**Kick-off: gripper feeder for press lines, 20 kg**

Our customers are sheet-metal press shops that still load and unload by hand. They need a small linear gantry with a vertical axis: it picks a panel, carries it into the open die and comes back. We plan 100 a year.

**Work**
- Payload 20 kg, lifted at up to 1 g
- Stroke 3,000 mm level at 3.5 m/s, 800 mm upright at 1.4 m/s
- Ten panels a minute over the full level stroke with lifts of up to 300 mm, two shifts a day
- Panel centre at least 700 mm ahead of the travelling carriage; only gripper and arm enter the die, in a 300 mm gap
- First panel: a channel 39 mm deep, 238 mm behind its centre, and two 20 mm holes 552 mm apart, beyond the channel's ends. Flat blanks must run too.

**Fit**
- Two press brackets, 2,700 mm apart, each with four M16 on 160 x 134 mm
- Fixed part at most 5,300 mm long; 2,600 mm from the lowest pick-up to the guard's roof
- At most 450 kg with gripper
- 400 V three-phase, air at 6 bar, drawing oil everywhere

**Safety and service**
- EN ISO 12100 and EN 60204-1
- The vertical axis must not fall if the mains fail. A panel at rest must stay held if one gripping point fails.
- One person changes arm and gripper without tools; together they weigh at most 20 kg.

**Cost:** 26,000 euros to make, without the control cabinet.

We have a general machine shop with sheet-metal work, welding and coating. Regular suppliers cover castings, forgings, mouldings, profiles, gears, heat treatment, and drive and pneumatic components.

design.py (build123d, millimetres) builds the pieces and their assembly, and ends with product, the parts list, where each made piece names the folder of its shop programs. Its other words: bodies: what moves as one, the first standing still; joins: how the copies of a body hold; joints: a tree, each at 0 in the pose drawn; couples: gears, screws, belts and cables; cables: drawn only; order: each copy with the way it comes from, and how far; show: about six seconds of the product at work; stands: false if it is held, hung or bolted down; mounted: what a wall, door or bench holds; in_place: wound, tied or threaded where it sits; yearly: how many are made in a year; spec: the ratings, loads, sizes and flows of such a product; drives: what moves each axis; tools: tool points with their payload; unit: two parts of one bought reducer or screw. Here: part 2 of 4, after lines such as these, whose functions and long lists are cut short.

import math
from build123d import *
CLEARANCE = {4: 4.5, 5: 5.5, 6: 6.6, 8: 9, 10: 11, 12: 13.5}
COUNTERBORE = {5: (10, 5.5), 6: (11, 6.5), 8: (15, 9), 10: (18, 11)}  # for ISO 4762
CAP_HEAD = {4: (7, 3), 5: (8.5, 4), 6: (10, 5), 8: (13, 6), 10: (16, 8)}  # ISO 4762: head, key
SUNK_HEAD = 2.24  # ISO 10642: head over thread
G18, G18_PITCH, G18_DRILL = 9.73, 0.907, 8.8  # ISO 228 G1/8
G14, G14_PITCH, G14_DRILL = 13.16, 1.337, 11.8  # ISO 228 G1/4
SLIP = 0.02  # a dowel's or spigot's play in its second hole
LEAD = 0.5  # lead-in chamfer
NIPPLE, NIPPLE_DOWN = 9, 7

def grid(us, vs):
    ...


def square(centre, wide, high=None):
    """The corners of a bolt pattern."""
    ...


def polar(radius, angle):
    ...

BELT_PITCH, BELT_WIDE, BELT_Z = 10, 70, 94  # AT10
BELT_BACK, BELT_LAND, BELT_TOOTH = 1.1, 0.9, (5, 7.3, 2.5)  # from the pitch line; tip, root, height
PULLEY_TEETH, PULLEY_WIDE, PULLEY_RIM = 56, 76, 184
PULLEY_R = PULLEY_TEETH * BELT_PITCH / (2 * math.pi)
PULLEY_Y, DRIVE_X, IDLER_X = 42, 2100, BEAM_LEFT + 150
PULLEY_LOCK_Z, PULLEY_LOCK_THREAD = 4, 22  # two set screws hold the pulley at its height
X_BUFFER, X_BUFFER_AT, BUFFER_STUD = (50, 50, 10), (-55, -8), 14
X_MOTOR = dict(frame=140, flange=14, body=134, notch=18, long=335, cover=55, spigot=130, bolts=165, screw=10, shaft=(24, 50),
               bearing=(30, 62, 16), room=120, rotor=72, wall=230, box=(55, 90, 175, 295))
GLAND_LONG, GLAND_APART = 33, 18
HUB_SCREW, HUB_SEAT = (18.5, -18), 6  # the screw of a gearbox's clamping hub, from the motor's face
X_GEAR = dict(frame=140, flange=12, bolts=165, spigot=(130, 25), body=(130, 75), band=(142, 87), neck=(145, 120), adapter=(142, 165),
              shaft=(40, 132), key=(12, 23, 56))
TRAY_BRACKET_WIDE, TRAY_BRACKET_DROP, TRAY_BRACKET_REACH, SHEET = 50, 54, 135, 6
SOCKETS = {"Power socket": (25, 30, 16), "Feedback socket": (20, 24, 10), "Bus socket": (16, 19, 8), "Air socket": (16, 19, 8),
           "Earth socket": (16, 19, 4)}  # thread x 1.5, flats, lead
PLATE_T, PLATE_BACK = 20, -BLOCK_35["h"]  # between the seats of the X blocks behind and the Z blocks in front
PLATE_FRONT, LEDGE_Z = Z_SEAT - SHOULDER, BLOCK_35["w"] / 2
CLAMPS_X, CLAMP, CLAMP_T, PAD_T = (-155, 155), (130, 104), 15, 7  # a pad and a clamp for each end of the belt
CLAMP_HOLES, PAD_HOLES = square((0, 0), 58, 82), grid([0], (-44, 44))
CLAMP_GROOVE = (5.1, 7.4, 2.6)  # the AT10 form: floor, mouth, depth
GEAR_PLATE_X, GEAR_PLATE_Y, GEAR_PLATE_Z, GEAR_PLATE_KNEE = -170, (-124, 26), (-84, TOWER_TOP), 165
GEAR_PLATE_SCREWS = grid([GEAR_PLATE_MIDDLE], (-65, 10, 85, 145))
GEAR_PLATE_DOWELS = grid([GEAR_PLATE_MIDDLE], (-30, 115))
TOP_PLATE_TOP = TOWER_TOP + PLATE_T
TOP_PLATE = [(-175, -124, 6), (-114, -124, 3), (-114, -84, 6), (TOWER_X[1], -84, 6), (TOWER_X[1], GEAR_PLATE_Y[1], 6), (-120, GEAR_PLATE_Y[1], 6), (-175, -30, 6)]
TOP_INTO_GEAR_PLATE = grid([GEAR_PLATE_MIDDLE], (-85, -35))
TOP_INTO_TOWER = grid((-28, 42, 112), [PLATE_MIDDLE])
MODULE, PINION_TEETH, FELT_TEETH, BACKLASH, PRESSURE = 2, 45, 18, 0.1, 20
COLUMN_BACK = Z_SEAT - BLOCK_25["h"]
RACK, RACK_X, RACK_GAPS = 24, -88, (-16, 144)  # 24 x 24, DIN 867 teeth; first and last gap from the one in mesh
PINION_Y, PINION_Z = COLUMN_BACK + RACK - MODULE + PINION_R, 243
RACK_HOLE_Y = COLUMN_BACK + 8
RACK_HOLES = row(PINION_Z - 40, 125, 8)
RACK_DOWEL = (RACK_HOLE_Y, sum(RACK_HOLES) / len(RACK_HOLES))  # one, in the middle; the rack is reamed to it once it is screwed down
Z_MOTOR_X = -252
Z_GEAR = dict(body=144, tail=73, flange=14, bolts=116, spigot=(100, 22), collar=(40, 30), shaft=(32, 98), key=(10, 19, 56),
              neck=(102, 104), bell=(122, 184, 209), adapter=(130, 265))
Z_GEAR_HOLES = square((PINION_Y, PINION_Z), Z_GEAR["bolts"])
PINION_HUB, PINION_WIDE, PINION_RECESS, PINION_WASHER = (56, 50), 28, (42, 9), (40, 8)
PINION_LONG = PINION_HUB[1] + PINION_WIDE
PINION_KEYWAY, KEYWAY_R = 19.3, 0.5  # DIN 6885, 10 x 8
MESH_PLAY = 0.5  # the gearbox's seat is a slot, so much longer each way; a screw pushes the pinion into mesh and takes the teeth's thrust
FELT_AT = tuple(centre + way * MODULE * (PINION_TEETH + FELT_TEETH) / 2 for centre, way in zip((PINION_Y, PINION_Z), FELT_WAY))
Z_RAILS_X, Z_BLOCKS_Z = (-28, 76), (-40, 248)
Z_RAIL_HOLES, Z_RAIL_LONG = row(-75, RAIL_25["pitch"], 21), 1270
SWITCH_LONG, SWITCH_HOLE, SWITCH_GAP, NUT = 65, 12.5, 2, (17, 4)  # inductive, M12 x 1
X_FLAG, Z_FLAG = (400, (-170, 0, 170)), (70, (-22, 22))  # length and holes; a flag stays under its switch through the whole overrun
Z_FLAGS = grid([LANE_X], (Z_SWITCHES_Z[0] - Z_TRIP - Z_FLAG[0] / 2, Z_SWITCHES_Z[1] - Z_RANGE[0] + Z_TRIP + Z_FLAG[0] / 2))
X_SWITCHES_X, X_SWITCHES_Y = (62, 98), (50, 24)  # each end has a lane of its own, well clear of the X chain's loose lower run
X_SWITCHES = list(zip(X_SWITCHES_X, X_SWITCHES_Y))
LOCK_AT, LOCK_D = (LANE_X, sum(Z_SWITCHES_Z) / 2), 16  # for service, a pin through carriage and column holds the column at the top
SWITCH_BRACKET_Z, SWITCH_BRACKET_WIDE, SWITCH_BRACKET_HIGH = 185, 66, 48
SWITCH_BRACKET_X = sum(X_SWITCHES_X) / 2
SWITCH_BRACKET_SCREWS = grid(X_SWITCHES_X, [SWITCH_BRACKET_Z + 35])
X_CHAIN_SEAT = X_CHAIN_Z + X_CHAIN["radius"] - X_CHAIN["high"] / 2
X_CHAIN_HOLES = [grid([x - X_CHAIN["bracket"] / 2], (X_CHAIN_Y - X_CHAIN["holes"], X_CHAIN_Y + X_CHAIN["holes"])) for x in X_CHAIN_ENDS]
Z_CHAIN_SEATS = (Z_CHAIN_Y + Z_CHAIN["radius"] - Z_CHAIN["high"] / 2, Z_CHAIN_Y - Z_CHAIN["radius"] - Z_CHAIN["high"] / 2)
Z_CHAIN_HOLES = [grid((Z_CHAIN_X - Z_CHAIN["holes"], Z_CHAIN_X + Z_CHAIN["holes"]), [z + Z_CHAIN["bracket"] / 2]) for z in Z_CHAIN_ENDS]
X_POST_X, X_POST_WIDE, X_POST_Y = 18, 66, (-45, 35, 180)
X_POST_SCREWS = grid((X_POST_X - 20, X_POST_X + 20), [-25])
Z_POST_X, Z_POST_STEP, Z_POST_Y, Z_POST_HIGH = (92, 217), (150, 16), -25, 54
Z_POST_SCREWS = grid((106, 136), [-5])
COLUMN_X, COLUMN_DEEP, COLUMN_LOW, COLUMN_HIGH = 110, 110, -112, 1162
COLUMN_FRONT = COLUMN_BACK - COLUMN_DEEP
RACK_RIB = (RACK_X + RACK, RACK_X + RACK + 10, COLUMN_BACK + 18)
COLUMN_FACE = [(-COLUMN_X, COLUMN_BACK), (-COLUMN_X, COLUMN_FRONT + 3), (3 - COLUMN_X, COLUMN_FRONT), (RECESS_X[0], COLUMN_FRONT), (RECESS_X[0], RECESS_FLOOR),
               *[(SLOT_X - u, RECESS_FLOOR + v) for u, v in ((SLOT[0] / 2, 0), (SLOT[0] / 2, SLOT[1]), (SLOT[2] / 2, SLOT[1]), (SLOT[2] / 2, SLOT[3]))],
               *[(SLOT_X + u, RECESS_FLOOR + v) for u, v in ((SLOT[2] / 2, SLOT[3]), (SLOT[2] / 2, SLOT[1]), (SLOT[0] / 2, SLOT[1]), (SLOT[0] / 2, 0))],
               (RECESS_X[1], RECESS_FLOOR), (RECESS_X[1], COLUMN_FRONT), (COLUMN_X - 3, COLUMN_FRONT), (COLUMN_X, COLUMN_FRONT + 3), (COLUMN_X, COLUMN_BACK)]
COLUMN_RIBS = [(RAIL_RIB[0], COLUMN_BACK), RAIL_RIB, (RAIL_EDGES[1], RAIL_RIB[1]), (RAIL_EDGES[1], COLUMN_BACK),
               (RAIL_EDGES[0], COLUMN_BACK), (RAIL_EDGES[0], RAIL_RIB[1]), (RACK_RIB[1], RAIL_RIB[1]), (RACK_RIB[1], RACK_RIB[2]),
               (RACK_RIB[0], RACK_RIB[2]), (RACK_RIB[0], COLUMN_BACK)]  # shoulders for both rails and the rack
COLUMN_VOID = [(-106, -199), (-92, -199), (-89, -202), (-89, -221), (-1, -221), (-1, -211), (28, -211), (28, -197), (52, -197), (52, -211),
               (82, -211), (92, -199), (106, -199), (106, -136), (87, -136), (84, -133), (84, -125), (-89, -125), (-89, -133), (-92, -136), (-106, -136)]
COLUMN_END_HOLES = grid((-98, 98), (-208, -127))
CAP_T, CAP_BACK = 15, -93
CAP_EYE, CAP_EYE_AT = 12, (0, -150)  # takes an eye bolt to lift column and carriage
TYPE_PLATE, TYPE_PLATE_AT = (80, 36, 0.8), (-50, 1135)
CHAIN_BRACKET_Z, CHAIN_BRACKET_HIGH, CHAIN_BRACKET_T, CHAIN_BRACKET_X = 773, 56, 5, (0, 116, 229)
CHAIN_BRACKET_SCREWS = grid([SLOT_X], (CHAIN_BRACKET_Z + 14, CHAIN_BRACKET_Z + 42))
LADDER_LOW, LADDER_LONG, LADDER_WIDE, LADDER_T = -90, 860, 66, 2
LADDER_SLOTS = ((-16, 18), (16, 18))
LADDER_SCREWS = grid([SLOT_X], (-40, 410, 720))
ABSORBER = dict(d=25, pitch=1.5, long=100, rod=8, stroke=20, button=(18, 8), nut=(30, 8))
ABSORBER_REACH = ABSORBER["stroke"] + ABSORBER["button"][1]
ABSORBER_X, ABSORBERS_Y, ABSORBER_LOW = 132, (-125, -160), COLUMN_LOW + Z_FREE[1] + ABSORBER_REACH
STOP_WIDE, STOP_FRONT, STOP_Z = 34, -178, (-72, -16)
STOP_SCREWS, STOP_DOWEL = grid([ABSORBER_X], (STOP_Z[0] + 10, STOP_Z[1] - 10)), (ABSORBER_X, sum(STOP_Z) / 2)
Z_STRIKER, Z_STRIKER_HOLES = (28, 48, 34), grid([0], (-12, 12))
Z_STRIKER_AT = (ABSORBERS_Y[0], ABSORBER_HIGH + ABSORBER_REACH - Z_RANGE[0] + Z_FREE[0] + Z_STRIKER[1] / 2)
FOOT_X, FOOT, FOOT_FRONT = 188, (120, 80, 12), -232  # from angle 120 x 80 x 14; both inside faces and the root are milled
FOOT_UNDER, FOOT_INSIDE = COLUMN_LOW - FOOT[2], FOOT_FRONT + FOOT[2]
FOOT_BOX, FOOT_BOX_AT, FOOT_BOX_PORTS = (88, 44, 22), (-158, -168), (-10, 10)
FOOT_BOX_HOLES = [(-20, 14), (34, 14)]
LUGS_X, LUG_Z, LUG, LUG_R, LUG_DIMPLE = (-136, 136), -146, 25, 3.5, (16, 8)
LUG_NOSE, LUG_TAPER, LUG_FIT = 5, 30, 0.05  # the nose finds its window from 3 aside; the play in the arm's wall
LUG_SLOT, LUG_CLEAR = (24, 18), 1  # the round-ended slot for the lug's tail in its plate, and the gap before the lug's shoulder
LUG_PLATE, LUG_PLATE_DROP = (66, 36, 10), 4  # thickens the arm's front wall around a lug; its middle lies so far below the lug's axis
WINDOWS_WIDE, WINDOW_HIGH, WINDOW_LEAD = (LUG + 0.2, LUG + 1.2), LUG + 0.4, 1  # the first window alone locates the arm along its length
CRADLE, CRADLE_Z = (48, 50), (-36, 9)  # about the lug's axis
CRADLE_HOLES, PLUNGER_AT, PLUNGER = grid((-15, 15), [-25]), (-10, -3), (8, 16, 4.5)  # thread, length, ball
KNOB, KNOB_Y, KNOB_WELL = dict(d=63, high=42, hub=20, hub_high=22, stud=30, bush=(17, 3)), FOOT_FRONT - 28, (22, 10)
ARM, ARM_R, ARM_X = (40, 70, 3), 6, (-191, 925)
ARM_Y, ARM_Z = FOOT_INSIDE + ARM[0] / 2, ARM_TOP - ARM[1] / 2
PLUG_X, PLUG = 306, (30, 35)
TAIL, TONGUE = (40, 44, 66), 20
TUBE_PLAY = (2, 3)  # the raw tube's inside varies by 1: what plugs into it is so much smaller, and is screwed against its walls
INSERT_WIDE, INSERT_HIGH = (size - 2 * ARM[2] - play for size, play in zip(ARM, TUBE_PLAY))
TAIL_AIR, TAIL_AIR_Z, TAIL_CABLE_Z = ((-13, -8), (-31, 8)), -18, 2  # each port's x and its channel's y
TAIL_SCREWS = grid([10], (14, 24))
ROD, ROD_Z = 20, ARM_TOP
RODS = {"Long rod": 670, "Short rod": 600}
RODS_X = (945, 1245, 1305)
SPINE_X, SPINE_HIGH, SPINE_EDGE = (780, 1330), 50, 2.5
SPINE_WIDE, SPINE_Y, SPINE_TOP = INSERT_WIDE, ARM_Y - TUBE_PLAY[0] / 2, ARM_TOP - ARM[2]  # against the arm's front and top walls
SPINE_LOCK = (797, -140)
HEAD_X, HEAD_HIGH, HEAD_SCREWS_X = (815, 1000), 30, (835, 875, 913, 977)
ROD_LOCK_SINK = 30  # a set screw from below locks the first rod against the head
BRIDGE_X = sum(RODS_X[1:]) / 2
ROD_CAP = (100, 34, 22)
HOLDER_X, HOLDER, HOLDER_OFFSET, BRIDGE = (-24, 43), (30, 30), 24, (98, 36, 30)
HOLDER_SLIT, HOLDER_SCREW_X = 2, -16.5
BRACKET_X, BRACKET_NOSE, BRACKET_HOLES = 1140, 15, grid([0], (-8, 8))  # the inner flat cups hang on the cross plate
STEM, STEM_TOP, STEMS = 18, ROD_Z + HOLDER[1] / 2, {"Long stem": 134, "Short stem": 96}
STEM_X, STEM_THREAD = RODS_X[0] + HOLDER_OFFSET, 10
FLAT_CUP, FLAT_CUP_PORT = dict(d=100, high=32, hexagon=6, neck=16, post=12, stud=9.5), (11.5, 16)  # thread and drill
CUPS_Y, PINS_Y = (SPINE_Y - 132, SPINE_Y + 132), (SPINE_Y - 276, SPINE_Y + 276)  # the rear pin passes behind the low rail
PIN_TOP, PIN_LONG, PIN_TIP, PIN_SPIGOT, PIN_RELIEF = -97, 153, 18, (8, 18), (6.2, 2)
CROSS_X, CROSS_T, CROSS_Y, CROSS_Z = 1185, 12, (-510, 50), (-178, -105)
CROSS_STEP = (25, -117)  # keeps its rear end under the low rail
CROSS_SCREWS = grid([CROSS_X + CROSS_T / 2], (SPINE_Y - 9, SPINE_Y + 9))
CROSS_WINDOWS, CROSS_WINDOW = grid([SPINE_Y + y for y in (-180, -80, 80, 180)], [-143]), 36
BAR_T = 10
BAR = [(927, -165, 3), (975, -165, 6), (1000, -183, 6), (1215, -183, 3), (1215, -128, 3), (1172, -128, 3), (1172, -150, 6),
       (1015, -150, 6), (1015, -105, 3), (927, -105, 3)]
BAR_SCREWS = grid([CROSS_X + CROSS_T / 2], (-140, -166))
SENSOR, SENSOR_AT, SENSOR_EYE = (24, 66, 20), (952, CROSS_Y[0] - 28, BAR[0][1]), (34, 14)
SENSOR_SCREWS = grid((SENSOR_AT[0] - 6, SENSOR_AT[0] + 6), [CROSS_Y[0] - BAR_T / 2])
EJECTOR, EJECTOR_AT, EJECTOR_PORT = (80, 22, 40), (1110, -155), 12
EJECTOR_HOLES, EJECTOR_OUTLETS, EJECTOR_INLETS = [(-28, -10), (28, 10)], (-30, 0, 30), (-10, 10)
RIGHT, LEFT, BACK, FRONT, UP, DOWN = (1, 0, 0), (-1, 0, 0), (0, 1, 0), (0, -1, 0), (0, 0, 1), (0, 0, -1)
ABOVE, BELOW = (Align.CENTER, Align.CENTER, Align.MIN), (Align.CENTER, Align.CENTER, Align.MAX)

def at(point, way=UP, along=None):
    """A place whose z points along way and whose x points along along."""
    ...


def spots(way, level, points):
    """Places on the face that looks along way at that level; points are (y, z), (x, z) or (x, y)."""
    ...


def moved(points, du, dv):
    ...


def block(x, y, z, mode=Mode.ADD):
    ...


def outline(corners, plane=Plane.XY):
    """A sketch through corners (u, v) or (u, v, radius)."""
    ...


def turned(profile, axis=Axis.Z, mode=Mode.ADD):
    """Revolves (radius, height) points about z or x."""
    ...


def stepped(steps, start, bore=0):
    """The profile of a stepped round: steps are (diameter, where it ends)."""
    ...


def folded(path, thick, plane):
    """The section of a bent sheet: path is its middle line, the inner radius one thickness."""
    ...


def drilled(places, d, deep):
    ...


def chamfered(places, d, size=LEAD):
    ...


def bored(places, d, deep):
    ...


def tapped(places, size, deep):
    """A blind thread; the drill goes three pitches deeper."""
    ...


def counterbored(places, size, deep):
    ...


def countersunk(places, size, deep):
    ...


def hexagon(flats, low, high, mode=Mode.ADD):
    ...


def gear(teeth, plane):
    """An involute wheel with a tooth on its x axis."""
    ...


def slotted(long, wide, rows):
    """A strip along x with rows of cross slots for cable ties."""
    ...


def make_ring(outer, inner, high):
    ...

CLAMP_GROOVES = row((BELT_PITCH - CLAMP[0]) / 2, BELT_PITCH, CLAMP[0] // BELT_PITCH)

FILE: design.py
CLAMP_SECTION = [(-CLAMP[0] / 2, -CLAMP_T), (-CLAMP[0] / 2, 0),
                 *[(x + side * CLAMP_GROOVE[k] / 2, (k - 1) * CLAMP_GROOVE[2]) for x in CLAMP_GROOVES for side, k in ((-1, 1), (-1, 0), (1, 0), (1, 1))],
                 (CLAMP[0] / 2, 0), (CLAMP[0] / 2, -CLAMP_T)]


def make_belt_clamp():
    """A length of toothed bar that takes 13 teeth of one end of the belt, on their flanks."""
    with BuildPart() as clamp:
        extrude(outline(CLAMP_SECTION, Plane.XZ), CLAMP[1] / 2, both=True)
        drilled(spots(UP, 0, CLAMP_HOLES), 8, CLAMP_T)
        drilled(spots(UP, 0, PAD_HOLES), 5, CLAMP_T)
    return clamp.part


def make_gear_plate():
    (front, back), (low, high) = GEAR_PLATE_Y, GEAR_PLATE_Z
    corners = [(front, low, 3), (PLATE_FRONT, low), (PLATE_FRONT, GEAR_PLATE_KNEE + 1, 6.5), (back, GEAR_PLATE_KNEE + 1, 6), (back, high, 6), (front, high)]
    with BuildPart() as plate:
        extrude(outline(corners, Plane.YZ), PLATE_T, dir=RIGHT)
        with BuildSketch(Plane.YZ):
            with Locations((PINION_Y, PINION_Z)):
                SlotCenterToCenter(2 * MESH_PLAY, Z_GEAR["spigot"][0] + 2 * SLIP)
        extrude(amount=PLATE_T, mode=Mode.SUBTRACT)
        chamfer(plate.faces().sort_by(Axis.X)[0].inner_wires()[0].edges(), LEAD)
        drilled(spots(BACK, back, [(PLATE_T / 2, PINION_Z)]), 8, back - PINION_Y)
        drilled(spots(LEFT, 0, [*Z_GEAR_HOLES, FELT_AT]), 8, PLATE_T)
        tapped(spots(BACK, PLATE_FRONT, moved(GEAR_PLATE_SCREWS, -GEAR_PLATE_X, 0)), 8, 22)
        bored(spots(BACK, PLATE_FRONT, moved(GEAR_PLATE_DOWELS, -GEAR_PLATE_X, 0)), 8, 16)
        tapped(spots(UP, high, moved(TOP_INTO_GEAR_PLATE, -GEAR_PLATE_X, 0)), 8, 18)
    return plate.part


def make_top_plate():
    """Ties the gear plate to the tower."""
    with BuildPart() as plate:
        extrude(outline(TOP_PLATE), PLATE_T, dir=UP)
        drilled(spots(UP, PLATE_T, TOP_INTO_GEAR_PLATE + TOP_INTO_TOWER), CLEARANCE[8], PLATE_T)
        tapped(spots(UP, PLATE_T, X_POST_SCREWS + Z_POST_SCREWS), 6, 14)
    return plate.part


def make_stop_block():
    """Holds both shock absorbers; built about their middle plane, on the carriage's front."""
    half, (low, high), front = STOP_WIDE / 2, STOP_Z, STOP_FRONT - PLATE_FRONT
    with BuildPart() as stop:
        extrude(outline([(-half, front, 6), (half, front, 6), (half, 0), (-half, 0)], Plane.XY.offset(low)), high - low, dir=UP)
        drilled(spots(UP, high, moved(grid([0], ABSORBERS_Y), 0, -PLATE_FRONT)), ABSORBER["d"], high - low)
        tapped(spots(BACK, 0, moved(STOP_SCREWS, -ABSORBER_X, 0)), 10, 22)
        bored(spots(BACK, 0, moved([STOP_DOWEL], -ABSORBER_X, 0)), 8, 16)
    return stop.part


def make_pinion():
    bore = Z_GEAR["shaft"][0] + SLIP
    with BuildPart() as pinion:
        Cylinder(PINION_HUB[0] / 2, PINION_HUB[1], align=ABOVE)
        chamfer(pinion.edges().sort_by(Axis.Z)[0], 1)
        with Locations((0, 0, PINION_HUB[1])):
            Cone(PINION_HUB[0] / 2, PINION_HUB[0] / 2 + 1.5, 1.5, align=BELOW)
        extrude(gear(PINION_TEETH, Plane.XY.offset(PINION_HUB[1])), PINION_WIDE, dir=UP)
        drilled(spots(DOWN, 0, [(0, 0)]), bore, PINION_LONG)
        chamfered(spots(DOWN, 0, [(0, 0)]), bore, 1)
        drilled(spots(UP, PINION_LONG, [(0, 0)]), *PINION_RECESS)
        chamfer(pinion.edges().filter_by(GeomType.CIRCLE).filter_by(lambda e: e.radius == PINION_RECESS[0] / 2).sort_by(Axis.Z)[0], 0.8)
        with BuildSketch():
            RectangleRounded(PINION_KEYWAY, Z_GEAR["key"][0], KEYWAY_R, align=(Align.MIN, Align.CENTER))
        extrude(amount=PINION_LONG, mode=Mode.SUBTRACT)
    return pinion.part


def make_pinion_washer():
    with BuildPart() as washer:
        Cylinder(PINION_WASHER[0] / 2, PINION_WASHER[1], align=ABOVE)
        countersunk(spots(UP, PINION_WASHER[1], [(0, 0)]), 10, PINION_WASHER[1])
    return washer.part


X_POST_HIGH = X_CHAIN_SEAT - TOP_PLATE_TOP
X_POST = [(X_POST_Y[0], SHEET / 2), (X_POST_Y[1], SHEET / 2), (X_POST_Y[1], X_POST_HIGH - SHEET / 2), (X_POST_Y[2], X_POST_HIGH - SHEET / 2)]


def make_x_chain_post():
    with BuildPart() as post:
        extrude(folded(X_POST, SHEET, Plane.YZ), X_POST_WIDE / 2, dir=RIGHT, both=True)
        drilled(spots(UP, SHEET, moved(X_POST_SCREWS, -X_POST_X, 0)), CLEARANCE[6], SHEET)
        drilled(spots(UP, X_POST_HIGH, moved(X_CHAIN_HOLES[1], -X_POST_X, 0)), 5, SHEET)
    return post.part


Z_POST = [(Z_POST_Y, SHEET / 2), (Z_CHAIN_SEATS[0] - SHEET / 2, SHEET / 2), (Z_CHAIN_SEATS[0] - SHEET / 2, Z_POST_HIGH)]


def make_z_chain_post():
    with BuildPart() as post:
        extrude(folded(Z_POST, SHEET, Plane.YZ), Z_POST_X[1] - Z_POST_X[0], dir=RIGHT)
        block((Z_POST_STEP[0] - Z_POST_X[0], Z_POST_X[1]), (Z_POST_Y, Z_CHAIN_SEATS[0]), (0, Z_POST_STEP[1]), Mode.SUBTRACT)
        drilled(spots(UP, SHEET, moved(Z_POST_SCREWS, -Z_POST_X[0], 0)), CLEARANCE[6], SHEET)
        drilled(spots(BACK, Z_CHAIN_SEATS[0], moved(Z_CHAIN_HOLES[0], -Z_POST_X[0], -TOP_PLATE_TOP)), 5, SHEET)
    return post.part


SWITCH_BRACKET = [(SHEET / 2, SWITCH_BRACKET_HIGH), (SHEET / 2, SHEET / 2), (X_SWITCHES_Y[0] + 13 - PLATE_BACK, SHEET / 2)]


def make_switch_bracket():
    with BuildPart() as bracket:
        extrude(folded(SWITCH_BRACKET, SHEET, Plane.YZ), SWITCH_BRACKET_WIDE / 2, dir=RIGHT, both=True)
        drilled(spots(FRONT, 0, moved(SWITCH_BRACKET_SCREWS, -SWITCH_BRACKET_X, -SWITCH_BRACKET_Z)), CLEARANCE[6], SHEET)
        drilled(spots(UP, SHEET, moved(X_SWITCHES, -SWITCH_BRACKET_X, -PLATE_BACK)), SWITCH_HOLE, SHEET)
    return bracket.part


# ================================================================ column pieces
Z_FLAG_SCREWS = [(x, z + u) for x, z in Z_FLAGS for u in Z_FLAG[1]]
Z_STRIKER_SCREWS = moved(Z_STRIKER_HOLES, *Z_STRIKER_AT)


def make_column():
    with BuildPart() as column:
        extrude(outline(COLUMN_FACE + COLUMN_RIBS, Plane.XY.offset(COLUMN_LOW)), COLUMN_HIGH - COLUMN_LOW, dir=UP)
        extrude(outline(COLUMN_VOID, Plane.XY.offset(COLUMN_LOW)), COLUMN_HIGH - COLUMN_LOW, dir=UP, mode=Mode.SUBTRACT)
        drilled(spots(BACK, COLUMN_BACK, grid(Z_RAILS_X, Z_RAIL_HOLES)), 6, 11)
        drilled(spots(BACK, COLUMN_BACK, Z_FLAG_SCREWS), 5, 11)
        drilled(spots(BACK, COLUMN_BACK, [LOCK_AT]), LOCK_D, 11)
        drilled(spots(LEFT, RACK_RIB[0], [*grid([RACK_HOLE_Y], RACK_HOLES), RACK_DOWEL]), 6, RACK_RIB[1] - RACK_RIB[0])
        tapped(spots(RIGHT, COLUMN_X, Z_STRIKER_SCREWS), 10, 20.5)
        tapped(spots(UP, COLUMN_HIGH, COLUMN_END_HOLES) + spots(DOWN, COLUMN_LOW, COLUMN_END_HOLES), 8, 22)
    return column.part


def make_cap():
    with BuildPart() as cap:
        extrude(outline([(-COLUMN_X, COLUMN_FRONT, 3), (COLUMN_X, COLUMN_FRONT, 3), (COLUMN_X, CAP_BACK, 3), (-COLUMN_X, CAP_BACK, 3)]), CAP_T, dir=UP)
        countersunk(spots(UP, CAP_T, COLUMN_END_HOLES), 8, CAP_T)
        drilled(spots(UP, CAP_T, [CAP_EYE_AT]), CAP_EYE, CAP_T)
    return cap.part


def make_z_striker():
    """Comes down on the first shock absorber, and so keeps the column from dropping out."""
    with BuildPart() as striker:
        Box(*Z_STRIKER, align=ABOVE)
        counterbored(spots(UP, Z_STRIKER[2], Z_STRIKER_HOLES), 10, Z_STRIKER[2])
    return striker.part


def make_type_plate():
    with BuildPart() as plate:
        with BuildSketch():
            RectangleRounded(*TYPE_PLATE[:2], 2)
        extrude(amount=TYPE_PLATE[2])
    return plate.part


CHAIN_BRACKET = [(CHAIN_BRACKET_X[0], -CHAIN_BRACKET_T / 2), (CHAIN_BRACKET_X[1], -CHAIN_BRACKET_T / 2),
                 *[(x, Z_CHAIN_SEATS[1] - COLUMN_FRONT - CHAIN_BRACKET_T / 2) for x in CHAIN_BRACKET_X[1:]]]


def make_chain_bracket():
    with BuildPart() as bracket:
        extrude(folded(CHAIN_BRACKET, CHAIN_BRACKET_T, Plane.XY), CHAIN_BRACKET_HIGH, dir=UP)
        drilled(spots(BACK, 0, moved(CHAIN_BRACKET_SCREWS, 0, -CHAIN_BRACKET_Z)), CLEARANCE[6], CHAIN_BRACKET_T)
        drilled(spots(BACK, Z_CHAIN_SEATS[1] - COLUMN_FRONT, moved(Z_CHAIN_HOLES[1], 0, -CHAIN_BRACKET_Z)), 5, CHAIN_BRACKET_T)
    return bracket.part


def make_hose_strip():
    with BuildPart() as strip:
        extrude(slotted(LADDER_LONG, LADDER_WIDE, LADDER_SLOTS), LADDER_T)
        drilled(spots(UP, LADDER_T, [(z - LADDER_LOW, 0) for _, z in LADDER_SCREWS]), CLEARANCE[6], LADDER_T)
    return strip.part


CRADLE_SCREWS = [p for x in LUGS_X for p in moved(CRADLE_HOLES, x, LUG_Z)]


def make_foot():
    """An angle under the column: the arm lies against its upright leg, with its lugs through the two windows."""
    deep, high, wall = FOOT
    with BuildPart() as foot:
        block((-FOOT_X, FOOT_X), (0, deep), (0, -high))
        block((-FOOT_X, FOOT_X), (wall, deep), (-wall, -high), Mode.SUBTRACT)
        with BuildSketch(Plane.XZ):
            for x, wide in zip(LUGS_X, WINDOWS_WIDE):
                with Locations((x, LUG_Z - COLUMN_LOW)):
                    RectangleRounded(wide, WINDOW_HIGH, LUG_R)
        extrude(amount=-wall, mode=Mode.SUBTRACT)
        inside = foot.faces().filter_by(Plane.XZ).sort_by(Axis.Y)[1]
        chamfer([edge for window in inside.inner_wires() for edge in window.edges()], WINDOW_LEAD)
        countersunk(spots(DOWN, -wall, moved(COLUMN_END_HOLES, 0, -FOOT_FRONT)), 8, wall)
        countersunk(spots(BACK, wall, moved(CRADLE_SCREWS, 0, -COLUMN_LOW)), 6, wall)
        drilled(spots(UP, 0, moved(FOOT_BOX_HOLES, FOOT_BOX_AT[0], FOOT_BOX_AT[1] - FOOT_FRONT)), 4, wall)
    return foot.part


def make_cradle():
    """Built about its lug's axis, on the foot's front."""
    (wide, long), (low, high), half = CRADLE, CRADLE_Z, WINDOWS_WIDE[1] / 2
    with BuildPart() as cradle:
        extrude(outline([(-wide / 2, -long, 3), (wide / 2, -long, 3), (wide / 2, 0), (-wide / 2, 0)], Plane.XY.offset(low)), high - low, dir=UP)
        block((-half, half), (-long, 0), (-LUG / 2, high), Mode.SUBTRACT)
        drilled(spots(DOWN, low, [(0, KNOB_Y - FOOT_FRONT)]), CLEARANCE[12], high - low)
        drilled(spots(DOWN, low, [(0, KNOB_Y - FOOT_FRONT)]), *KNOB_WELL)
        tapped(spots(BACK, 0, CRADLE_HOLES), 6, 15)
        drilled(spots(LEFT, -wide / 2, [PLUNGER_AT]), PLUNGER[0], wide / 2)
    return cradle.part


# ================================================================ arm and gripper pieces
LUG_LONG, LUG_REACH = FOOT[2] + CRADLE[1], ARM[0] - ARM[2]


def make_arm():
    wide, high, wall = ARM
    with BuildPart() as arm:
        with BuildSketch(Plane.YZ.offset(ARM_X[0])):
            RectangleRounded(wide, high, ARM_R)
            RectangleRounded(wide - 2 * wall, high - 2 * wall, ARM_R - wall, mode=Mode.SUBTRACT)
        extrude(amount=ARM_X[1] - ARM_X[0])
        with BuildSketch(Plane.XZ):
            with Locations(grid(LUGS_X, [LUG_Z - LUG_PLATE_DROP - ARM_Z])):
                SlotOverall(*LUG_PLATE[:2])
        extrude(amount=wide / 2, mode=Mode.SUBTRACT)
        drilled(spots(BACK, wide / 2, grid(LUGS_X, [LUG_Z - ARM_Z])), CLEARANCE[10], wall)
        drilled(spots(FRONT, -wide / 2, [(PLUG_X, 0)]), PLUG[0], wall)
        drilled(spots(FRONT, -wide / 2, moved([SPINE_LOCK], 0, -ARM_Z)), CLEARANCE[6], wall)
        drilled(spots(BACK, wide / 2, moved(TAIL_SCREWS, ARM_X[0], 0)), CLEARANCE[5], wall)
        drilled(spots(UP, high / 2, grid([x for x in HEAD_SCREWS_X if x < ARM_X[1]], [SPINE_Y - ARM_Y])), CLEARANCE[8], wall)
    return arm.part


def make_lug_plate():
    """Built about its lug's axis. It is welded into the arm's front wall, flush outside; round ends keep the seam clear of the highest bending stress."""
    long, high, thick = LUG_PLATE
    with BuildPart() as plate:
        with BuildSketch():
            with Locations((0, -LUG_PLATE_DROP)):
                SlotOverall(long, high)
            SlotOverall(*LUG_SLOT, mode=Mode.SUBTRACT)
        extrude(amount=-thick)
    return plate.part


def make_lug():
    """Its tapered nose points along +z. The slot in its plate keeps its tail from turning, and it is screwed to the arm's back wall."""
    with BuildPart() as lug:
        with BuildSketch(Plane.XY.offset(-LUG_REACH)):
            SlotOverall(LUG_SLOT[0] - LUG_FIT, LUG_SLOT[1] - LUG_FIT)
        extrude(amount=LUG_REACH + LUG_CLEAR)
        with BuildSketch(Plane.XY.offset(LUG_CLEAR)):
            RectangleRounded(LUG, LUG, LUG_R)
        extrude(amount=LUG_LONG - LUG_CLEAR - LUG_NOSE)
        extrude(lug.faces().sort_by(Axis.Z)[-1], LUG_NOSE, taper=LUG_TAPER)
        chamfer(lug.faces().sort_by(Axis.Z)[0].edges(), 1)
        tapped(spots(DOWN, -LUG_REACH, [(0, 0)]), 10, 22)
        drilled(spots(UP, LUG_LONG, [(0, 0)]), *LUG_DIMPLE)
        drilled(spots(FRONT, -LUG / 2, [(0, FOOT_INSIDE - KNOB_Y)]), 12, LUG)
    return lug.part


def make_coupling_block():
    """Plugs the arm's tail and leads two air lines and the signals into it."""
    long, wide, high = TAIL
    with BuildPart() as tail:
        with BuildSketch(Plane.YZ):
            RectangleRounded(wide, high + 4, 3)
        extrude(amount=-long)
        with BuildSketch(Plane.YZ):
            with Locations((TUBE_PLAY[0] / 2, 0)):  # against the arm's back wall
                RectangleRounded(INSERT_WIDE, INSERT_HIGH, 4)
        extrude(amount=TONGUE)
        chamfer(tail.faces().sort_by(Axis.X)[-1].edges(), 0.8)
        for x, y in TAIL_AIR:
            for mouth, deep in ((spots(FRONT, -wide / 2, [(x, TAIL_AIR_Z)]), wide / 2 + y), (spots(RIGHT, TONGUE, [(y, TAIL_AIR_Z)]), TONGUE - x + 2)):
                drilled(mouth, G18, 7)
                drilled(mouth, G18_DRILL, 10)
                drilled(mouth, 6, deep)
        drilled(spots(LEFT, -long, [(0, TAIL_CABLE_Z)]), SOCKETS["Bus socket"][0], 14)
        drilled(spots(LEFT, -long, [(0, TAIL_CABLE_Z)]), SOCKETS["Bus socket"][0] - 1.5, long + TONGUE)
        tapped(spots(BACK, ARM[0] / 2 - ARM[2], TAIL_SCREWS), 5, 11)
    return tail.part


def make_spine():
    """Plugs into the arm's tip and carries the three rods; hoses and cables leave the arm beneath it."""
    with BuildPart() as spine:
        block((0, SPINE_X[1] - SPINE_X[0]), (-SPINE_WIDE / 2, SPINE_WIDE / 2), (0, -SPINE_HIGH))
        chamfer(spine.faces().sort_by(Axis.Z)[-1].edges(), SPINE_EDGE)
        drilled(spots(FRONT, -SPINE_WIDE / 2, moved(grid(RODS_X, [ROD_Z]), -SPINE_X[0], -SPINE_TOP)), ROD, SPINE_WIDE)
        tapped(spots(UP, 0, moved(grid([*HEAD_SCREWS_X, BRIDGE_X], [0]), -SPINE_X[0], 0)), 8, 20)
        tapped(spots(UP, 0, moved(CROSS_SCREWS, -SPINE_X[0], -SPINE_Y)), 6, 15)
        rod_lock = spots(DOWN, -SPINE_HIGH, [(RODS_X[0] - SPINE_X[0], 0)])
        drilled(rod_lock, CLEARANCE[6], ROD_LOCK_SINK)
        drilled(rod_lock, 6, SPINE_HIGH)
        tapped(spots(FRONT, -SPINE_WIDE / 2, moved([SPINE_LOCK], -SPINE_X[0], -SPINE_TOP)), 6, 15)
        drilled(spots(FRONT, -SPINE_WIDE / 2, moved(EJECTOR_HOLES, EJECTOR_AT[0] - SPINE_X[0], EJECTOR_AT[1] - SPINE_TOP)), 5, SPINE_WIDE)
    return spine.part


def make_head():
    """Clamps the arm's top wall and the first rod to the spine."""
    long = HEAD_X[1] - HEAD_X[0]
    with BuildPart() as head:
        extrude(outline([(0, 0), (long, 0), (long, HEAD_HIGH, 4), (0, HEAD_HIGH, 4)], Plane.XZ), ARM[0] / 2, both=True)
        drilled(spots(FRONT, -ARM[0] / 2, [(RODS_X[0] - HEAD_X[0], 0)]), ROD, ARM[0])
        counterbored(spots(UP, HEAD_HIGH, moved(grid(HEAD_SCREWS_X, [0]), -HEAD_X[0], 0)), 8, HEAD_HIGH)
    return head.part


def make_rod_cap():
    long, wide, high = ROD_CAP
    with BuildPart() as cap:
        extrude(outline([(-long / 2, 0), (long / 2, 0), (long / 2, high, 4), (-long / 2, high, 4)], Plane.XZ), wide / 2, both=True)
        drilled(spots(FRONT, -wide / 2, moved(grid(RODS_X[1:], [0]), -BRIDGE_X, 0)), ROD, wide)
        counterbored(spots(UP, high, [(0, 0)]), 8, high)
    return cap.part


def make_rod(long):
    with BuildPart() as rod:
        Cylinder(ROD / 2, long)
        chamfer(rod.edges().filter_by(GeomType.CIRCLE), 1)
    return rod.part


def make_long_rod():
    return make_rod(RODS["Long rod"])


def make_short_rod():
    return make_rod(RODS["Short rod"])


ROD_BORE, STEM_BORE = ROD + 0.05, STEM + 0.05


def make_holder():
    """A cross clamp, built about its rod. The screw across its slit grips the rod against 50 N m."""
    wide, high = HOLDER
    screw = spots(UP, high / 2, [(HOLDER_SCREW_X, 0)])
    with BuildPart() as holder:
        with BuildSketch():
            with Locations((sum(HOLDER_X) / 2, 0)):
                RectangleRounded(HOLDER_X[1] - HOLDER_X[0], wide, 4)
        extrude(amount=high / 2, both=True)
        bored(spots(FRONT, -wide / 2, [(0, 0)]), ROD_BORE, wide)
        bored(spots(UP, high / 2, [(HOLDER_OFFSET, 0)]), STEM_BORE, high)
        drilled(spots(RIGHT, HOLDER_X[1], [(0, 0)]), 6, 14)
        counterbored(screw, 6, high / 2)
        drilled(screw, 6, high)
        block((HOLDER_X[0], 0), (-wide / 2, wide / 2), (-HOLDER_SLIT / 2, HOLDER_SLIT / 2), Mode.SUBTRACT)
    return holder.part


def make_cup_bracket():
    """Built about its stem; its end is screwed to the cross plate."""
    (wide, high), end = HOLDER, CROSS_X - BRACKET_X
    with BuildPart() as bracket:
        extrude(outline([(-BRACKET_NOSE, -wide / 2, 4), (end, -wide / 2), (end, wide / 2), (-BRACKET_NOSE, wide / 2, 4)]), high / 2, both=True)
        bored(spots(UP, high / 2, [(0, 0)]), STEM_BORE, high)
        drilled(spots(LEFT, -BRACKET_NOSE, [(0, 0)]), 6, BRACKET_NOSE)
        tapped(spots(RIGHT, end, BRACKET_HOLES), 6, 16)
    return bracket.part


def make_bridge():
    """Rides on both far rods, with a stem between them."""
    long, wide, high = BRIDGE
    with BuildPart() as bridge:
        with BuildSketch():
            RectangleRounded(long, wide, 4)
        extrude(amount=high / 2, both=True)
        bored(spots(FRONT, -wide / 2, moved(grid(RODS_X[1:], [0]), -BRIDGE_X, 0)), ROD_BORE, wide)
        bored(spots(UP, high / 2, [(0, 0)]), STEM_BORE, high)
        drilled(spots(LEFT, -long / 2, [(0, 0)]) + spots(RIGHT, long / 2, [(0, 0)]) + spots(FRONT, -wide / 2, [(0, 0)]), 6, 14)
    return bridge.part


def make_stem(long, port):
    """Leads the vacuum from the elbow on its top to the cup's port; both threads get sealant."""
    with BuildPart() as stem:
        Cylinder(STEM / 2, long, align=BELOW)
        chamfer(stem.edges().filter_by(GeomType.CIRCLE), 1)
        drilled(spots(UP, 0, [(0, 0)]), G18_DRILL, long)
        drilled(spots(UP, 0, [(0, 0)]), G18, STEM_THREAD)
        for d, deep in port:
            drilled(spots(DOWN, -long, [(0, 0)]), d, deep)
    return stem.part


def make_long_stem():
    return make_stem(STEMS["Long stem"], [(G18, STEM_THREAD)])

def make_short_stem():
    return make_stem(STEMS["Short stem"], zip((G14, G14_DRILL), FLAT_CUP_PORT))


def make_pin():
    with BuildPart() as pin:
        Cylinder(STEM / 2, PIN_LONG, align=BELOW)
        chamfer(pin.edges().filter_by(GeomType.CIRCLE), 1)
        tapped(spots(DOWN, -PIN_LONG, [(0, 0)]), PIN_SPIGOT[0], PIN_SPIGOT[1] + 3)
    return pin.part


def make_pin_tip():
    """A wearing part, screwed into its pin."""
    (d, long), (relief, wide), r = PIN_SPIGOT, PIN_RELIEF, STEM / 2 - 1
    with BuildPart() as tip:
        turned([(0, long), (d / 2 - 1, long), (d / 2, long - 1), (d / 2, wide), (relief / 2, wide), (relief / 2, 0), (r, 0), (r, -6), (1.5, -PIN_TIP), (0, -PIN_TIP)])
    return tip.part


BRACKET_SCREWS = [p for y in CUPS_Y for p in moved(BRACKET_HOLES, y, ROD_Z)]


def make_cross_plate():
    """Straddles the spine, carries the inner flat cups and ties the front bar to it."""
    (front, back), (low, high), half = CROSS_Y, CROSS_Z, SPINE_WIDE / 2 + 0.15
    corners = [(front, low), (SPINE_Y - half, low), (SPINE_Y - half, SPINE_TOP), (SPINE_Y + half, SPINE_TOP), (SPINE_Y + half, low), (back, low, 4),
               (back, CROSS_STEP[1], 4), (*CROSS_STEP, 4), (CROSS_STEP[0], high, 4), (front + 130, high, 50), (front, ROD_Z - 3)]
    with BuildPart() as plate:
        extrude(outline(corners, Plane.YZ), CROSS_T, dir=RIGHT)
        drilled(spots(LEFT, 0, grid((SPINE_Y - half + 1, SPINE_Y + half - 1), [SPINE_TOP - 2.5])), 7, CROSS_T)  # corner reliefs
        drilled(spots(RIGHT, CROSS_T, BRACKET_SCREWS), CLEARANCE[6], CROSS_T)
        drilled(spots(LEFT, 0, CROSS_WINDOWS), CROSS_WINDOW, CROSS_T)
        drilled(spots(UP, high, moved(CROSS_SCREWS, -CROSS_X, 0)), CLEARANCE[6], high - SPINE_TOP)
        tapped(spots(FRONT, front, moved(BAR_SCREWS, -CROSS_X, 0)), 6, 14)
    return plate.part


def make_front_bar():
    """Built about the first rod."""
    du, dv = -RODS_X[0], -ROD_Z
    with BuildPart() as bar:
        extrude(outline([(x + du, z + dv, r) for x, z, r in BAR], Plane.XZ), BAR_T, dir=FRONT)
        bored(spots(FRONT, -BAR_T, [(0, 0)]), ROD_BORE, BAR_T)
        drilled(spots(FRONT, -BAR_T, moved(BAR_SCREWS, du, dv)), CLEARANCE[6], BAR_T)
        drilled(spots(UP, BAR[-1][1] + dv, [(0, -BAR_T / 2)]), 6, 14)
        tapped(spots(DOWN, SENSOR_AT[2] + dv, moved(SENSOR_SCREWS, du, -CROSS_Y[0])), 4, 12)
    return bar.part


# ================================================================ bought parts
def make_screw(kind, size, long):
    head, key = CAP_HEAD[size]
    r, tip = size / 2, [(0, -long), (size / 2 - 0.6, -long), (size / 2, 0.6 - long)]
    with BuildPart() as screw:
        if kind == "ISO4762":
            turned([*tip, (r, 0), (head / 2, 0), (head / 2, 0.9 * size), (head / 2 - 0.1 * size, size), (0, size)])
            hexagon(key, 0.45 * size, size, Mode.SUBTRACT)
        elif kind == "ISO4017":
            turned([*tip, (r, 0), (0, 0)])
            hexagon(head, 0, 0.64 * size)
        elif kind == "ISO7380":
            turned([*tip, (r, 0), (0.88 * size, 0), (0.88 * size, 0.08 * size), (0.72 * size, 0.33 * size), (0.42 * size, 0.55 * size), (0, 0.55 * size)])
            hexagon(0.63 * size, 0.2 * size, size, Mode.SUBTRACT)
        elif kind == "ISO10642":
            turned([*tip, (r, r - SUNK_HEAD * r), (SUNK_HEAD * r, 0), (0, 0)])
            hexagon(0.63 * size, -0.44 * size, 0, Mode.SUBTRACT)
        else:
            turned([*tip, (r, 0), (0, 0)])
            hexagon(r, -r, 0, Mode.SUBTRACT)
    return screw.part


def make_dowel(size, long):
    with BuildPart() as dowel:
        Cylinder(size / 2, long, align=ABOVE)
        chamfer(dowel.edges().filter_by(GeomType.CIRCLE), size / 10)
    return dowel.part


def make_nut(size, flats, high):
    with BuildPart() as nut:
        hexagon(flats, 0, high)
        drilled(spots(UP, high, [(0, 0)]), size, high)
    return nut.part


def make_slot_nut():
    with BuildPart() as nut:
        extrude(outline([(-6.75, 0), (-6.75, -4), (-4.35, -6.4), (4.35, -6.4), (6.75, -4), (6.75, 0), (3.9, 0), (3.9, 1.2), (-3.9, 1.2), (-3.9, 0)], Plane.XZ), 11, both=True)
        drilled(spots(UP, 2, [(0, 0)]), 6, 9)
    return nut.part


def rail_section(size, play=0):
    w, n, h = size["w"] / 2 + play, size["waist"] / 2 + play, size["h"]
    side = [(w, -play), (w, 0.45 * h), (n, 0.58 * h), (n, 0.68 * h), (w, 0.8 * h), (w, 0.95 * h + play), (w - 0.05 * h, h + play)]
    return outline(side + [(-u, v) for u, v in side[::-1]], Plane.YZ)


def make_rail(size, long, holes):
    with BuildPart() as rail:
        extrude(rail_section(size), long / 2, both=True)
        drilled(spots(UP, size["h"], grid(holes, [0])), size["hole"], size["h"])
        drilled(spots(UP, size["h"], grid(holes, [0])), size["head"], size["sink"])
    return rail.part


def make_guide_block(size, rail):
    """A steel body between two return caps with wipers, and a grease nipple on its +x end."""
    high, gap, steel, long = size["h"], size["gap"], size["steel"] / 2, size["long"] / 2
    with BuildPart() as guide:
        block((-steel, steel), (-size["body"] / 2, size["body"] / 2), (gap, high))
        block((-steel, steel), (-size["w"] / 2, size["w"] / 2), (high - size["flange"], high))
        block((3 - long, long - 3), (1 - size["body"] / 2, size["body"] / 2 - 1), (gap, high - 1.5))
        block((-long, long), (2 - size["body"] / 2, size["body"] / 2 - 2), (gap, high - 2.5))
        with Locations(at((long, 0, high - NIPPLE_DOWN), RIGHT)):
            Cylinder(3.5, NIPPLE, align=ABOVE)
        extrude(rail_section(rail, 0.1), long, both=True, mode=Mode.SUBTRACT)
        drilled(spots(UP, high, square((0, 0), *size["holes"])), size["screw"], size["deep"])
    return guide.part


def motor_holes(motor):
    return square((0, 0), motor["bolts"] / math.sqrt(2))


def glands(motor):
    """Where the two cables leave the terminal box."""
    out, _, low, _ = motor["box"]
    return [(motor["body"] / 2 + out - 24, y, low - GLAND_LONG) for y in (-GLAND_APART, GLAND_APART)]


def make_motor_case(motor):
    """The flange lies on z = 0, the shaft points down, and the terminal box is on +x."""
    half, long, (bore, race, wide), wall = motor["body"] / 2, motor["long"], motor["bearing"], motor["wall"]
    out, box_wide, low, high = motor["box"]
    with BuildPart() as case:
        for z0, z1, size in ((motor["flange"], low - 6, 2 * half), (low - 6, low - 5, 2 * half - 2), (low - 5, long - motor["cover"], 2 * half + 2),
                             (long - motor["cover"], long - motor["cover"] + 1, 2 * half - 2), (long - motor["cover"] + 1, long, 2 * half)):
            with BuildSketch(Plane.XY.offset(z0)):  # stator case, rear shield and encoder cover, with a seam between each
                RectangleRounded(size, size, 6)
                with GridLocations(2 * half + 20, 2 * half + 20, 2, 2):
                    RectangleRounded(2 * motor["notch"] + 20, 2 * motor["notch"] + 20, 9, mode=Mode.SUBTRACT)
            extrude(amount=z1 - z0)
        turned([(0.92 * half, long), (1.5 * half, long - 12), (1.5 * half, long)], mode=Mode.SUBTRACT)
        with BuildSketch():
            RectangleRounded(motor["frame"], motor["frame"], 8)
        extrude(amount=motor["flange"])
        Cylinder(motor["spigot"] / 2, 3.5, align=BELOW)
        with BuildSketch(Plane.XZ):
            with Locations((half + out / 2 + 5, (low + high) / 2)):
                RectangleRounded(out - 10, high - low, 7)
        extrude(amount=box_wide / 2, both=True)
        block((half - 2, half + 11), (4 - box_wide / 2, box_wide / 2 - 4), (low + 4, high - 4))
        for x, y, z in glands(motor):
            with Locations((x, y, z)):
                Cylinder(11, GLAND_LONG, align=ABOVE)
            with Locations((x, y, z + 8), (x, y, z + GLAND_LONG - 6)):
                Cylinder(13.5, 6, align=ABOVE)
        turned(stepped([(bore + 1, 4), (race, 4 + wide), (motor["room"], wall), (race, wall + wide), (motor["room"] - 10, long - 8)], -4), mode=Mode.SUBTRACT)
        drilled(spots(UP, motor["flange"], motor_holes(motor)), CLEARANCE[motor["screw"]], motor["flange"])
        for way in (FRONT, BACK, LEFT):  # the screws of rear shield and cover lie in these wells
            drilled(spots(way, sum(way) * (half + 1), grid((22 - half, half - 22), (long - motor["cover"] - 38, long - motor["cover"] + 4))), 9, 3)
        with Locations(spots(RIGHT, half + out, square((0, (low + high) / 2), box_wide - 16, high - low - 24))):
            Cylinder(4, 2.5, align=ABOVE)  # the screws of the terminal box's lid
    return case.part


def make_motor_stator(motor):
    room, air, wall = motor["room"] / 2, motor["rotor"] / 2 + 0.8, motor["wall"]
    with BuildPart() as stator:
        turned([(air + 3, 26), (room - 4, 26), (room - 4, 44), (room, 44), (room, wall - 24), (room - 4, wall - 24), (room - 4, wall - 6),
                (air + 3, wall - 6), (air + 3, wall - 24), (air, wall - 24), (air, 44), (air + 3, 44)])
    return stator.part


def make_motor_rotor(motor):
    (shaft, out), (bore, _, wide), wall = motor["shaft"], motor["bearing"], motor["wall"]
    with BuildPart() as rotor:
        turned(stepped([(shaft, 0), (bore - 0.04, 4 + wide + 0.1), (bore + 6, 44), (motor["rotor"], wall - 24), (bore + 6, wall - 0.1),
                        (bore - 0.04, wall + wide + 2), (20, motor["long"] - 44), (10, motor["long"] - 20)], -out))
        chamfer(rotor.edges().sort_by(Axis.Z)[0], 1)
    return rotor.part


def make_motor_bearing(motor):
    bore, race, wide = motor["bearing"]
    return make_ring(race, bore, wide)


def make_motor_brake(motor):
    """Magnet body with springs, armature and friction disc."""
    with BuildPart() as brake:
        turned(stepped([(motor["room"] - 10, 6), (motor["room"] - 24, 11), (motor["room"] - 14, 38)], 0, 20.2))
    return brake.part


def make_encoder():
    with BuildPart() as encoder:
        turned(stepped([(58, 30)], 0))
        drilled(spots(DOWN, 0, [(0, 0)]), 10.2, 20)
    return encoder.part


def make_x_gearbox_case():
    """Built on its mounting face, with the output pointing down."""
    g = X_GEAR
    with BuildPart() as case:
        turned(stepped([(g["spigot"][0], 0), (g["body"][0] + 1, g["flange"]), g["body"], g["band"]], -g["spigot"][1]))
        chamfer(case.edges().sort_by(Axis.Z)[0], 1)
        with BuildSketch():
            RectangleRounded(g["frame"], g["frame"], 10)
        extrude(amount=g["flange"])
        turned(stepped([(51, -20), (90, 34), (113, 76), (50, g["band"][1])], -g["spigot"][1]), mode=Mode.SUBTRACT)
        drilled(spots(UP, g["flange"], square((0, 0), g["bolts"] / math.sqrt(2))), CLEARANCE[10], g["flange"])
    return case.part


def make_adapter(motor, size, low, high):
    """The square plate that takes a motor's spigot and four screws."""
    with BuildPart() as adapter:
        with BuildSketch(Plane.XY.offset(low)) as plate:
            Rectangle(size, size)
            chamfer(plate.vertices(), 7)
        extrude(amount=high - low)
        bored(spots(UP, high, [(0, 0)]), motor["spigot"] + SLIP, 5)
        drilled(spots(UP, high, [(0, 0)]), 64, high - low)
        drilled(spots(UP, high, motor_holes(motor)), motor["screw"], 20)
        drilled(spots(BACK, size / 2, moved([HUB_SCREW], 0, high)), 12, size / 2)  # for the key
    return adapter.part


def make_x_gearbox_adapter():
    with BuildPart() as adapter:
        add(make_adapter(X_MOTOR, X_GEAR["adapter"][0], X_GEAR["neck"][1], X_GEAR["adapter"][1]))
        turned([(20.1, X_GEAR["band"][1]), (X_GEAR["neck"][0] / 2 - 3, X_GEAR["band"][1]), (X_GEAR["neck"][0] / 2 - 3, X_GEAR["neck"][1]),
                (32, X_GEAR["neck"][1]), (32, 102), (20.1, 102)])
    return adapter.part


def make_gearbox_input(motor, face, steps, start):
    """Sun or bevel pinion, its shaft, and the hub that clamps the motor's shaft."""
    with BuildPart() as hub:
        turned(stepped([*steps, (50, face - 6)], start))
        drilled(spots(UP, face, [(0, 0)]), motor["shaft"][0], motor["shaft"][1] + 2)
        block((0, 30), (-1, 1), (face - 36, face), Mode.SUBTRACT)
        screw = moved([HUB_SCREW], 0, face)
        drilled(spots(BACK, 30, screw), COUNTERBORE[6][0], 30 - HUB_SEAT)
        drilled(spots(BACK, HUB_SEAT, screw), CLEARANCE[6], HUB_SEAT)
        drilled(spots(BACK, 0, screw), 6, 20)
    return hub.part


def make_x_gearbox_output():
    """Keyed shaft, carrier and three planets; their teeth are left out"""
    (shaft, long), (key, reach, key_long) = X_GEAR["shaft"], X_GEAR["key"]
    with BuildPart() as output:
        turned(stepped([(shaft, -28), (49.96, 34.1), (96, 46)], -long))
        chamfer(output.edges().sort_by(Axis.Z)[0], 1)
        with BuildSketch(Plane.XZ):
            with Locations((0, 4 + key_long / 2 - long)):
                SlotOverall(key_long, key, rotation=90)
        extrude(amount=reach)
        with Locations((0, 0, 46)):
            with PolarLocations(32.2, 3):
                Cylinder(10, 2, align=ABOVE)
        with Locations((0, 0, 48)):
            with PolarLocations(32.2, 3):
                Cylinder(23.8, 24, align=ABOVE)
    return output.part


Z_FACE = GEAR_PLATE_X - Z_MOTOR_X  # the Z gearbox is built about the crossing of its two axes


def make_z_gearbox_case():
    g, r = Z_GEAR, Z_GEAR["body"] / 2
    with BuildPart() as case:
        revolve(outline([(-g["tail"], 0), (Z_FACE + g["spigot"][1], 0), (Z_FACE + g["spigot"][1], g["spigot"][0] / 2, 1), (Z_FACE - 1, g["spigot"][0] / 2),
                         (Z_FACE - 1, r - 1), (6 - g["tail"], r - 1, 12), (6 - g["tail"], 42), (-g["tail"], 40)], Plane.XZ), Axis.X)
        with BuildSketch(Plane.YZ.offset(Z_FACE - g["flange"])):
            RectangleRounded(g["body"], g["body"], 12)
        extrude(amount=g["flange"])
        with Locations(spots(LEFT, 6 - g["tail"], [polar(51, 22.5 + 45 * k) for k in range(8)])):
            Cylinder(5, 5, align=ABOVE)  # the end cover's screws
        turned(stepped([(g["neck"][0] - 2, g["neck"][1] - 3), g["neck"]], 30))
        with BuildSketch(Plane.XY.offset(g["neck"][1])):
            RectangleRounded(g["neck"][0] - 2, g["neck"][0] - 2, 49)
        with BuildSketch(Plane.XY.offset(g["bell"][1])):
            RectangleRounded(g["bell"][0], g["bell"][0], 40)
        loft()
        with BuildSketch(Plane.XY.offset(g["bell"][1])):
            RectangleRounded(g["bell"][0], g["bell"][0], 40)
        extrude(amount=g["bell"][2] - g["bell"][1])
        turned(stepped([(80, -42), (122, 48), (80, 98), (41, Z_FACE + g["spigot"][1])], -62), Axis.X, Mode.SUBTRACT)
        turned(stepped([(30.1, 95), (62, 150), (30.1, 170), (64, g["bell"][2])], 40), mode=Mode.SUBTRACT)
        drilled(spots(LEFT, Z_FACE - g["flange"], square((0, 0), g["bolts"])), CLEARANCE[8], g["flange"])
    return case.part


def make_z_gearbox_output():
    """Keyed shaft and crown wheel; its teeth are left out"""
    (shaft, long), (key, reach, key_long) = Z_GEAR["shaft"], Z_GEAR["key"]
    collar, end = Z_FACE + Z_GEAR["collar"][1], Z_FACE + long
    with BuildPart() as output:
        turned([(0, -60), (19.98, -60), (19.98, -41.9), (26, -41.9), (26, -30), (57, -30), (57, -9), (34, -6.5), (26, -14), (26, 77.9), (19.98, 77.9),
                (19.98, collar), (shaft / 2, collar), (shaft / 2, end - 1), (shaft / 2 - 1, end), (0, end)], Axis.X)
        with BuildSketch(Plane.XZ):
            with Locations((end - 5 - key_long / 2, 0)):
                SlotOverall(key_long, key)
        extrude(amount=reach)
        drilled(spots(RIGHT, end, [(0, 0)]), 10, 24)
    return output.part


def belt_point(s, out):
    """The point s along the belt from the front of the drive pulley, and out from its pitch line."""
    run, turn = DRIVE_X - IDLER_X, math.pi * PULLEY_R
    side, s = (1, s) if s < run + turn else (-1, s - run - turn)
    x, y = polar(PULLEY_R + out, math.degrees(s / PULLEY_R) - 90) if s < turn else (turn - s, PULLEY_R + out)
    return side * (x + run / 2), side * y


def make_belt():
    tip, root, high = BELT_TOOTH
    run = DRIVE_X - IDLER_X
    tooth = ((-root / 2, -BELT_LAND), (-tip / 2, -BELT_LAND - high), (tip / 2, -BELT_LAND - high), (root / 2, -BELT_LAND))
    with BuildPart() as belt:
        with BuildSketch(mode=Mode.PRIVATE) as back:
            SlotCenterToCenter(run, 2 * (PULLEY_R + BELT_BACK))
        inside = Wire.make_polygon([belt_point((k + 0.5) * BELT_PITCH + u, v) for k in range(2 * run // BELT_PITCH + PULLEY_TEETH) for u, v in tooth])
        add(Solid.extrude(Face(back.sketch.wire(), [inside]), (0, 0, BELT_WIDE)), clean=False)
    return belt.part


PULLEY_LOCKS = ((FRONT, X_GEAR["key"][1]), (LEFT, X_GEAR["shaft"][0] / 2))  # a set screw on the key and one on the shaft


def make_pulley():
    tip, root, high = BELT_TOOTH
    rim, half, (key, reach, _) = PULLEY_R - BELT_LAND - 0.03, PULLEY_WIDE / 2, X_GEAR["key"]
    groove = ((-root / 2 - 0.2, rim), (-tip / 2 - 0.2, rim - high - 0.05), (tip / 2 + 0.2, rim - high - 0.05), (root / 2 + 0.2, rim))
    with BuildPart() as pulley:
        with BuildSketch():
            Polygon([polar(r, math.degrees(((k + 0.5) * BELT_PITCH + u) / PULLEY_R)) for k in range(PULLEY_TEETH) for u, r in groove], align=None)
        extrude(amount=half - 2, both=True)
        with Locations((0, 0, half - 1), (0, 0, 1 - half)):
            Cylinder(PULLEY_RIM / 2, 2)
        bored(spots(UP, half, [(0, 0)]), X_GEAR["shaft"][0] + SLIP, PULLEY_WIDE)
        block((-key / 2, key / 2), (0, -reach - 0.3), (-half, half), Mode.SUBTRACT)
        turned(stepped([(150, half)], half - 24, 90), mode=Mode.SUBTRACT)
        for way, seat in PULLEY_LOCKS:
            mouth = spots(way, -PULLEY_R, [(0, PULLEY_LOCK_Z)])
            drilled(mouth, 8, PULLEY_R - seat + 1)
            drilled(mouth, CLEARANCE[8], PULLEY_R - seat - PULLEY_LOCK_THREAD)
    return pulley.part


def make_rack():
    """Built about the gap that the pinion stands in; its back lies on y = 0."""
    pitch, slope = math.pi * MODULE, math.tan(math.radians(PRESSURE))
    floor, mouth = pitch / 4 - 1.25 * MODULE * slope, pitch / 4 + MODULE * slope
    gap = ((RACK, -mouth), (RACK - 2.25 * MODULE, -floor), (RACK - 2.25 * MODULE, floor), (RACK, mouth))
    teeth = [(y, k * pitch + z) for k in range(RACK_GAPS[0], RACK_GAPS[1] + 1) for y, z in gap][2:-2]
    with BuildPart() as rack:
        extrude(outline([(0, teeth[0][1]), *teeth, (0, teeth[-1][1])], Plane.YZ), RACK, dir=RIGHT)
        holes = spots(LEFT, 0, moved(grid([RACK_HOLE_Y], RACK_HOLES), -COLUMN_BACK, -PINION_Z))
        drilled(holes, 7, RACK)
        drilled(holes, 11, 7)
        drilled(spots(LEFT, 0, moved([RACK_DOWEL], -COLUMN_BACK, -PINION_Z)), 6 + SLIP, RACK)
    return rack.part


FELT_REACH = RACK_X - GEAR_PLATE_X - PLATE_T


def make_felt_axle():
    with BuildPart() as axle:
        turned(stepped([(8, 0), (14, FELT_REACH - 0.2), (12, FELT_REACH + RACK + 0.2), (18, FELT_REACH + RACK + 3)], -14))
        with Locations(at((0, 0, 20), BACK)):
            Cylinder(4, 18, align=ABOVE)  # grease inlet
    return axle.part


def make_felt_wheel():
    with BuildPart() as wheel:
        extrude(gear(FELT_TEETH, Plane.XY), RACK, dir=UP)
        drilled(spots(UP, RACK, [(0, 0)]), 12.2, RACK)
    return wheel.part


def make_buffer(d, high, stud):
    with BuildPart() as buffer:
        Cylinder(d / 2, high, align=ABOVE)
        fillet(buffer.edges().sort_by(Axis.Z)[-1], d / 6)
        turned(stepped([(d + 1, 2)], 0), mode=Mode.SUBTRACT)
    return buffer.part


def make_buffer_stud(d, high, stud):
    with BuildPart() as plate:
        turned(stepped([(stud, 0), (d, 2)], -BUFFER_STUD))
    return plate.part


def make_absorber():
    """Threaded over its whole length; the rod leaves it along +z."""
    with BuildPart() as body:
        Cylinder(ABSORBER["d"] / 2, ABSORBER["long"], align=BELOW)
        chamfer(body.edges().filter_by(GeomType.CIRCLE), 1)
        drilled(spots(UP, 0, [(0, 0)]), ABSORBER["rod"] + 0.1, 2 * ABSORBER["stroke"] + 5)
    return body.part


def make_absorber_rod():
    with BuildPart() as rod:
        turned(stepped([(ABSORBER["rod"], ABSORBER["stroke"]), (ABSORBER["button"][0], ABSORBER_REACH)], -ABSORBER["stroke"]))
        chamfer(rod.edges().sort_by(Axis.Z)[-1], 1)
    return rod.part


PLUNGER_BALL = (WINDOWS_WIDE[1] - LUG) / 2


def make_plunger():
    """Its sprung ball looks along -z, pressed in by 0.9; ball and spring are drawn with the body"""
    d, long, ball = PLUNGER
    with BuildPart() as plunger:
        Cylinder(d / 2, long, align=ABOVE)
        chamfer(plunger.edges().filter_by(GeomType.CIRCLE), 0.6)
        with Locations((0, 0, ball / 2 - PLUNGER_BALL)):
            Sphere(ball / 2)
        hexagon(d / 2, long - d / 2, long, Mode.SUBTRACT)
    return plunger.part
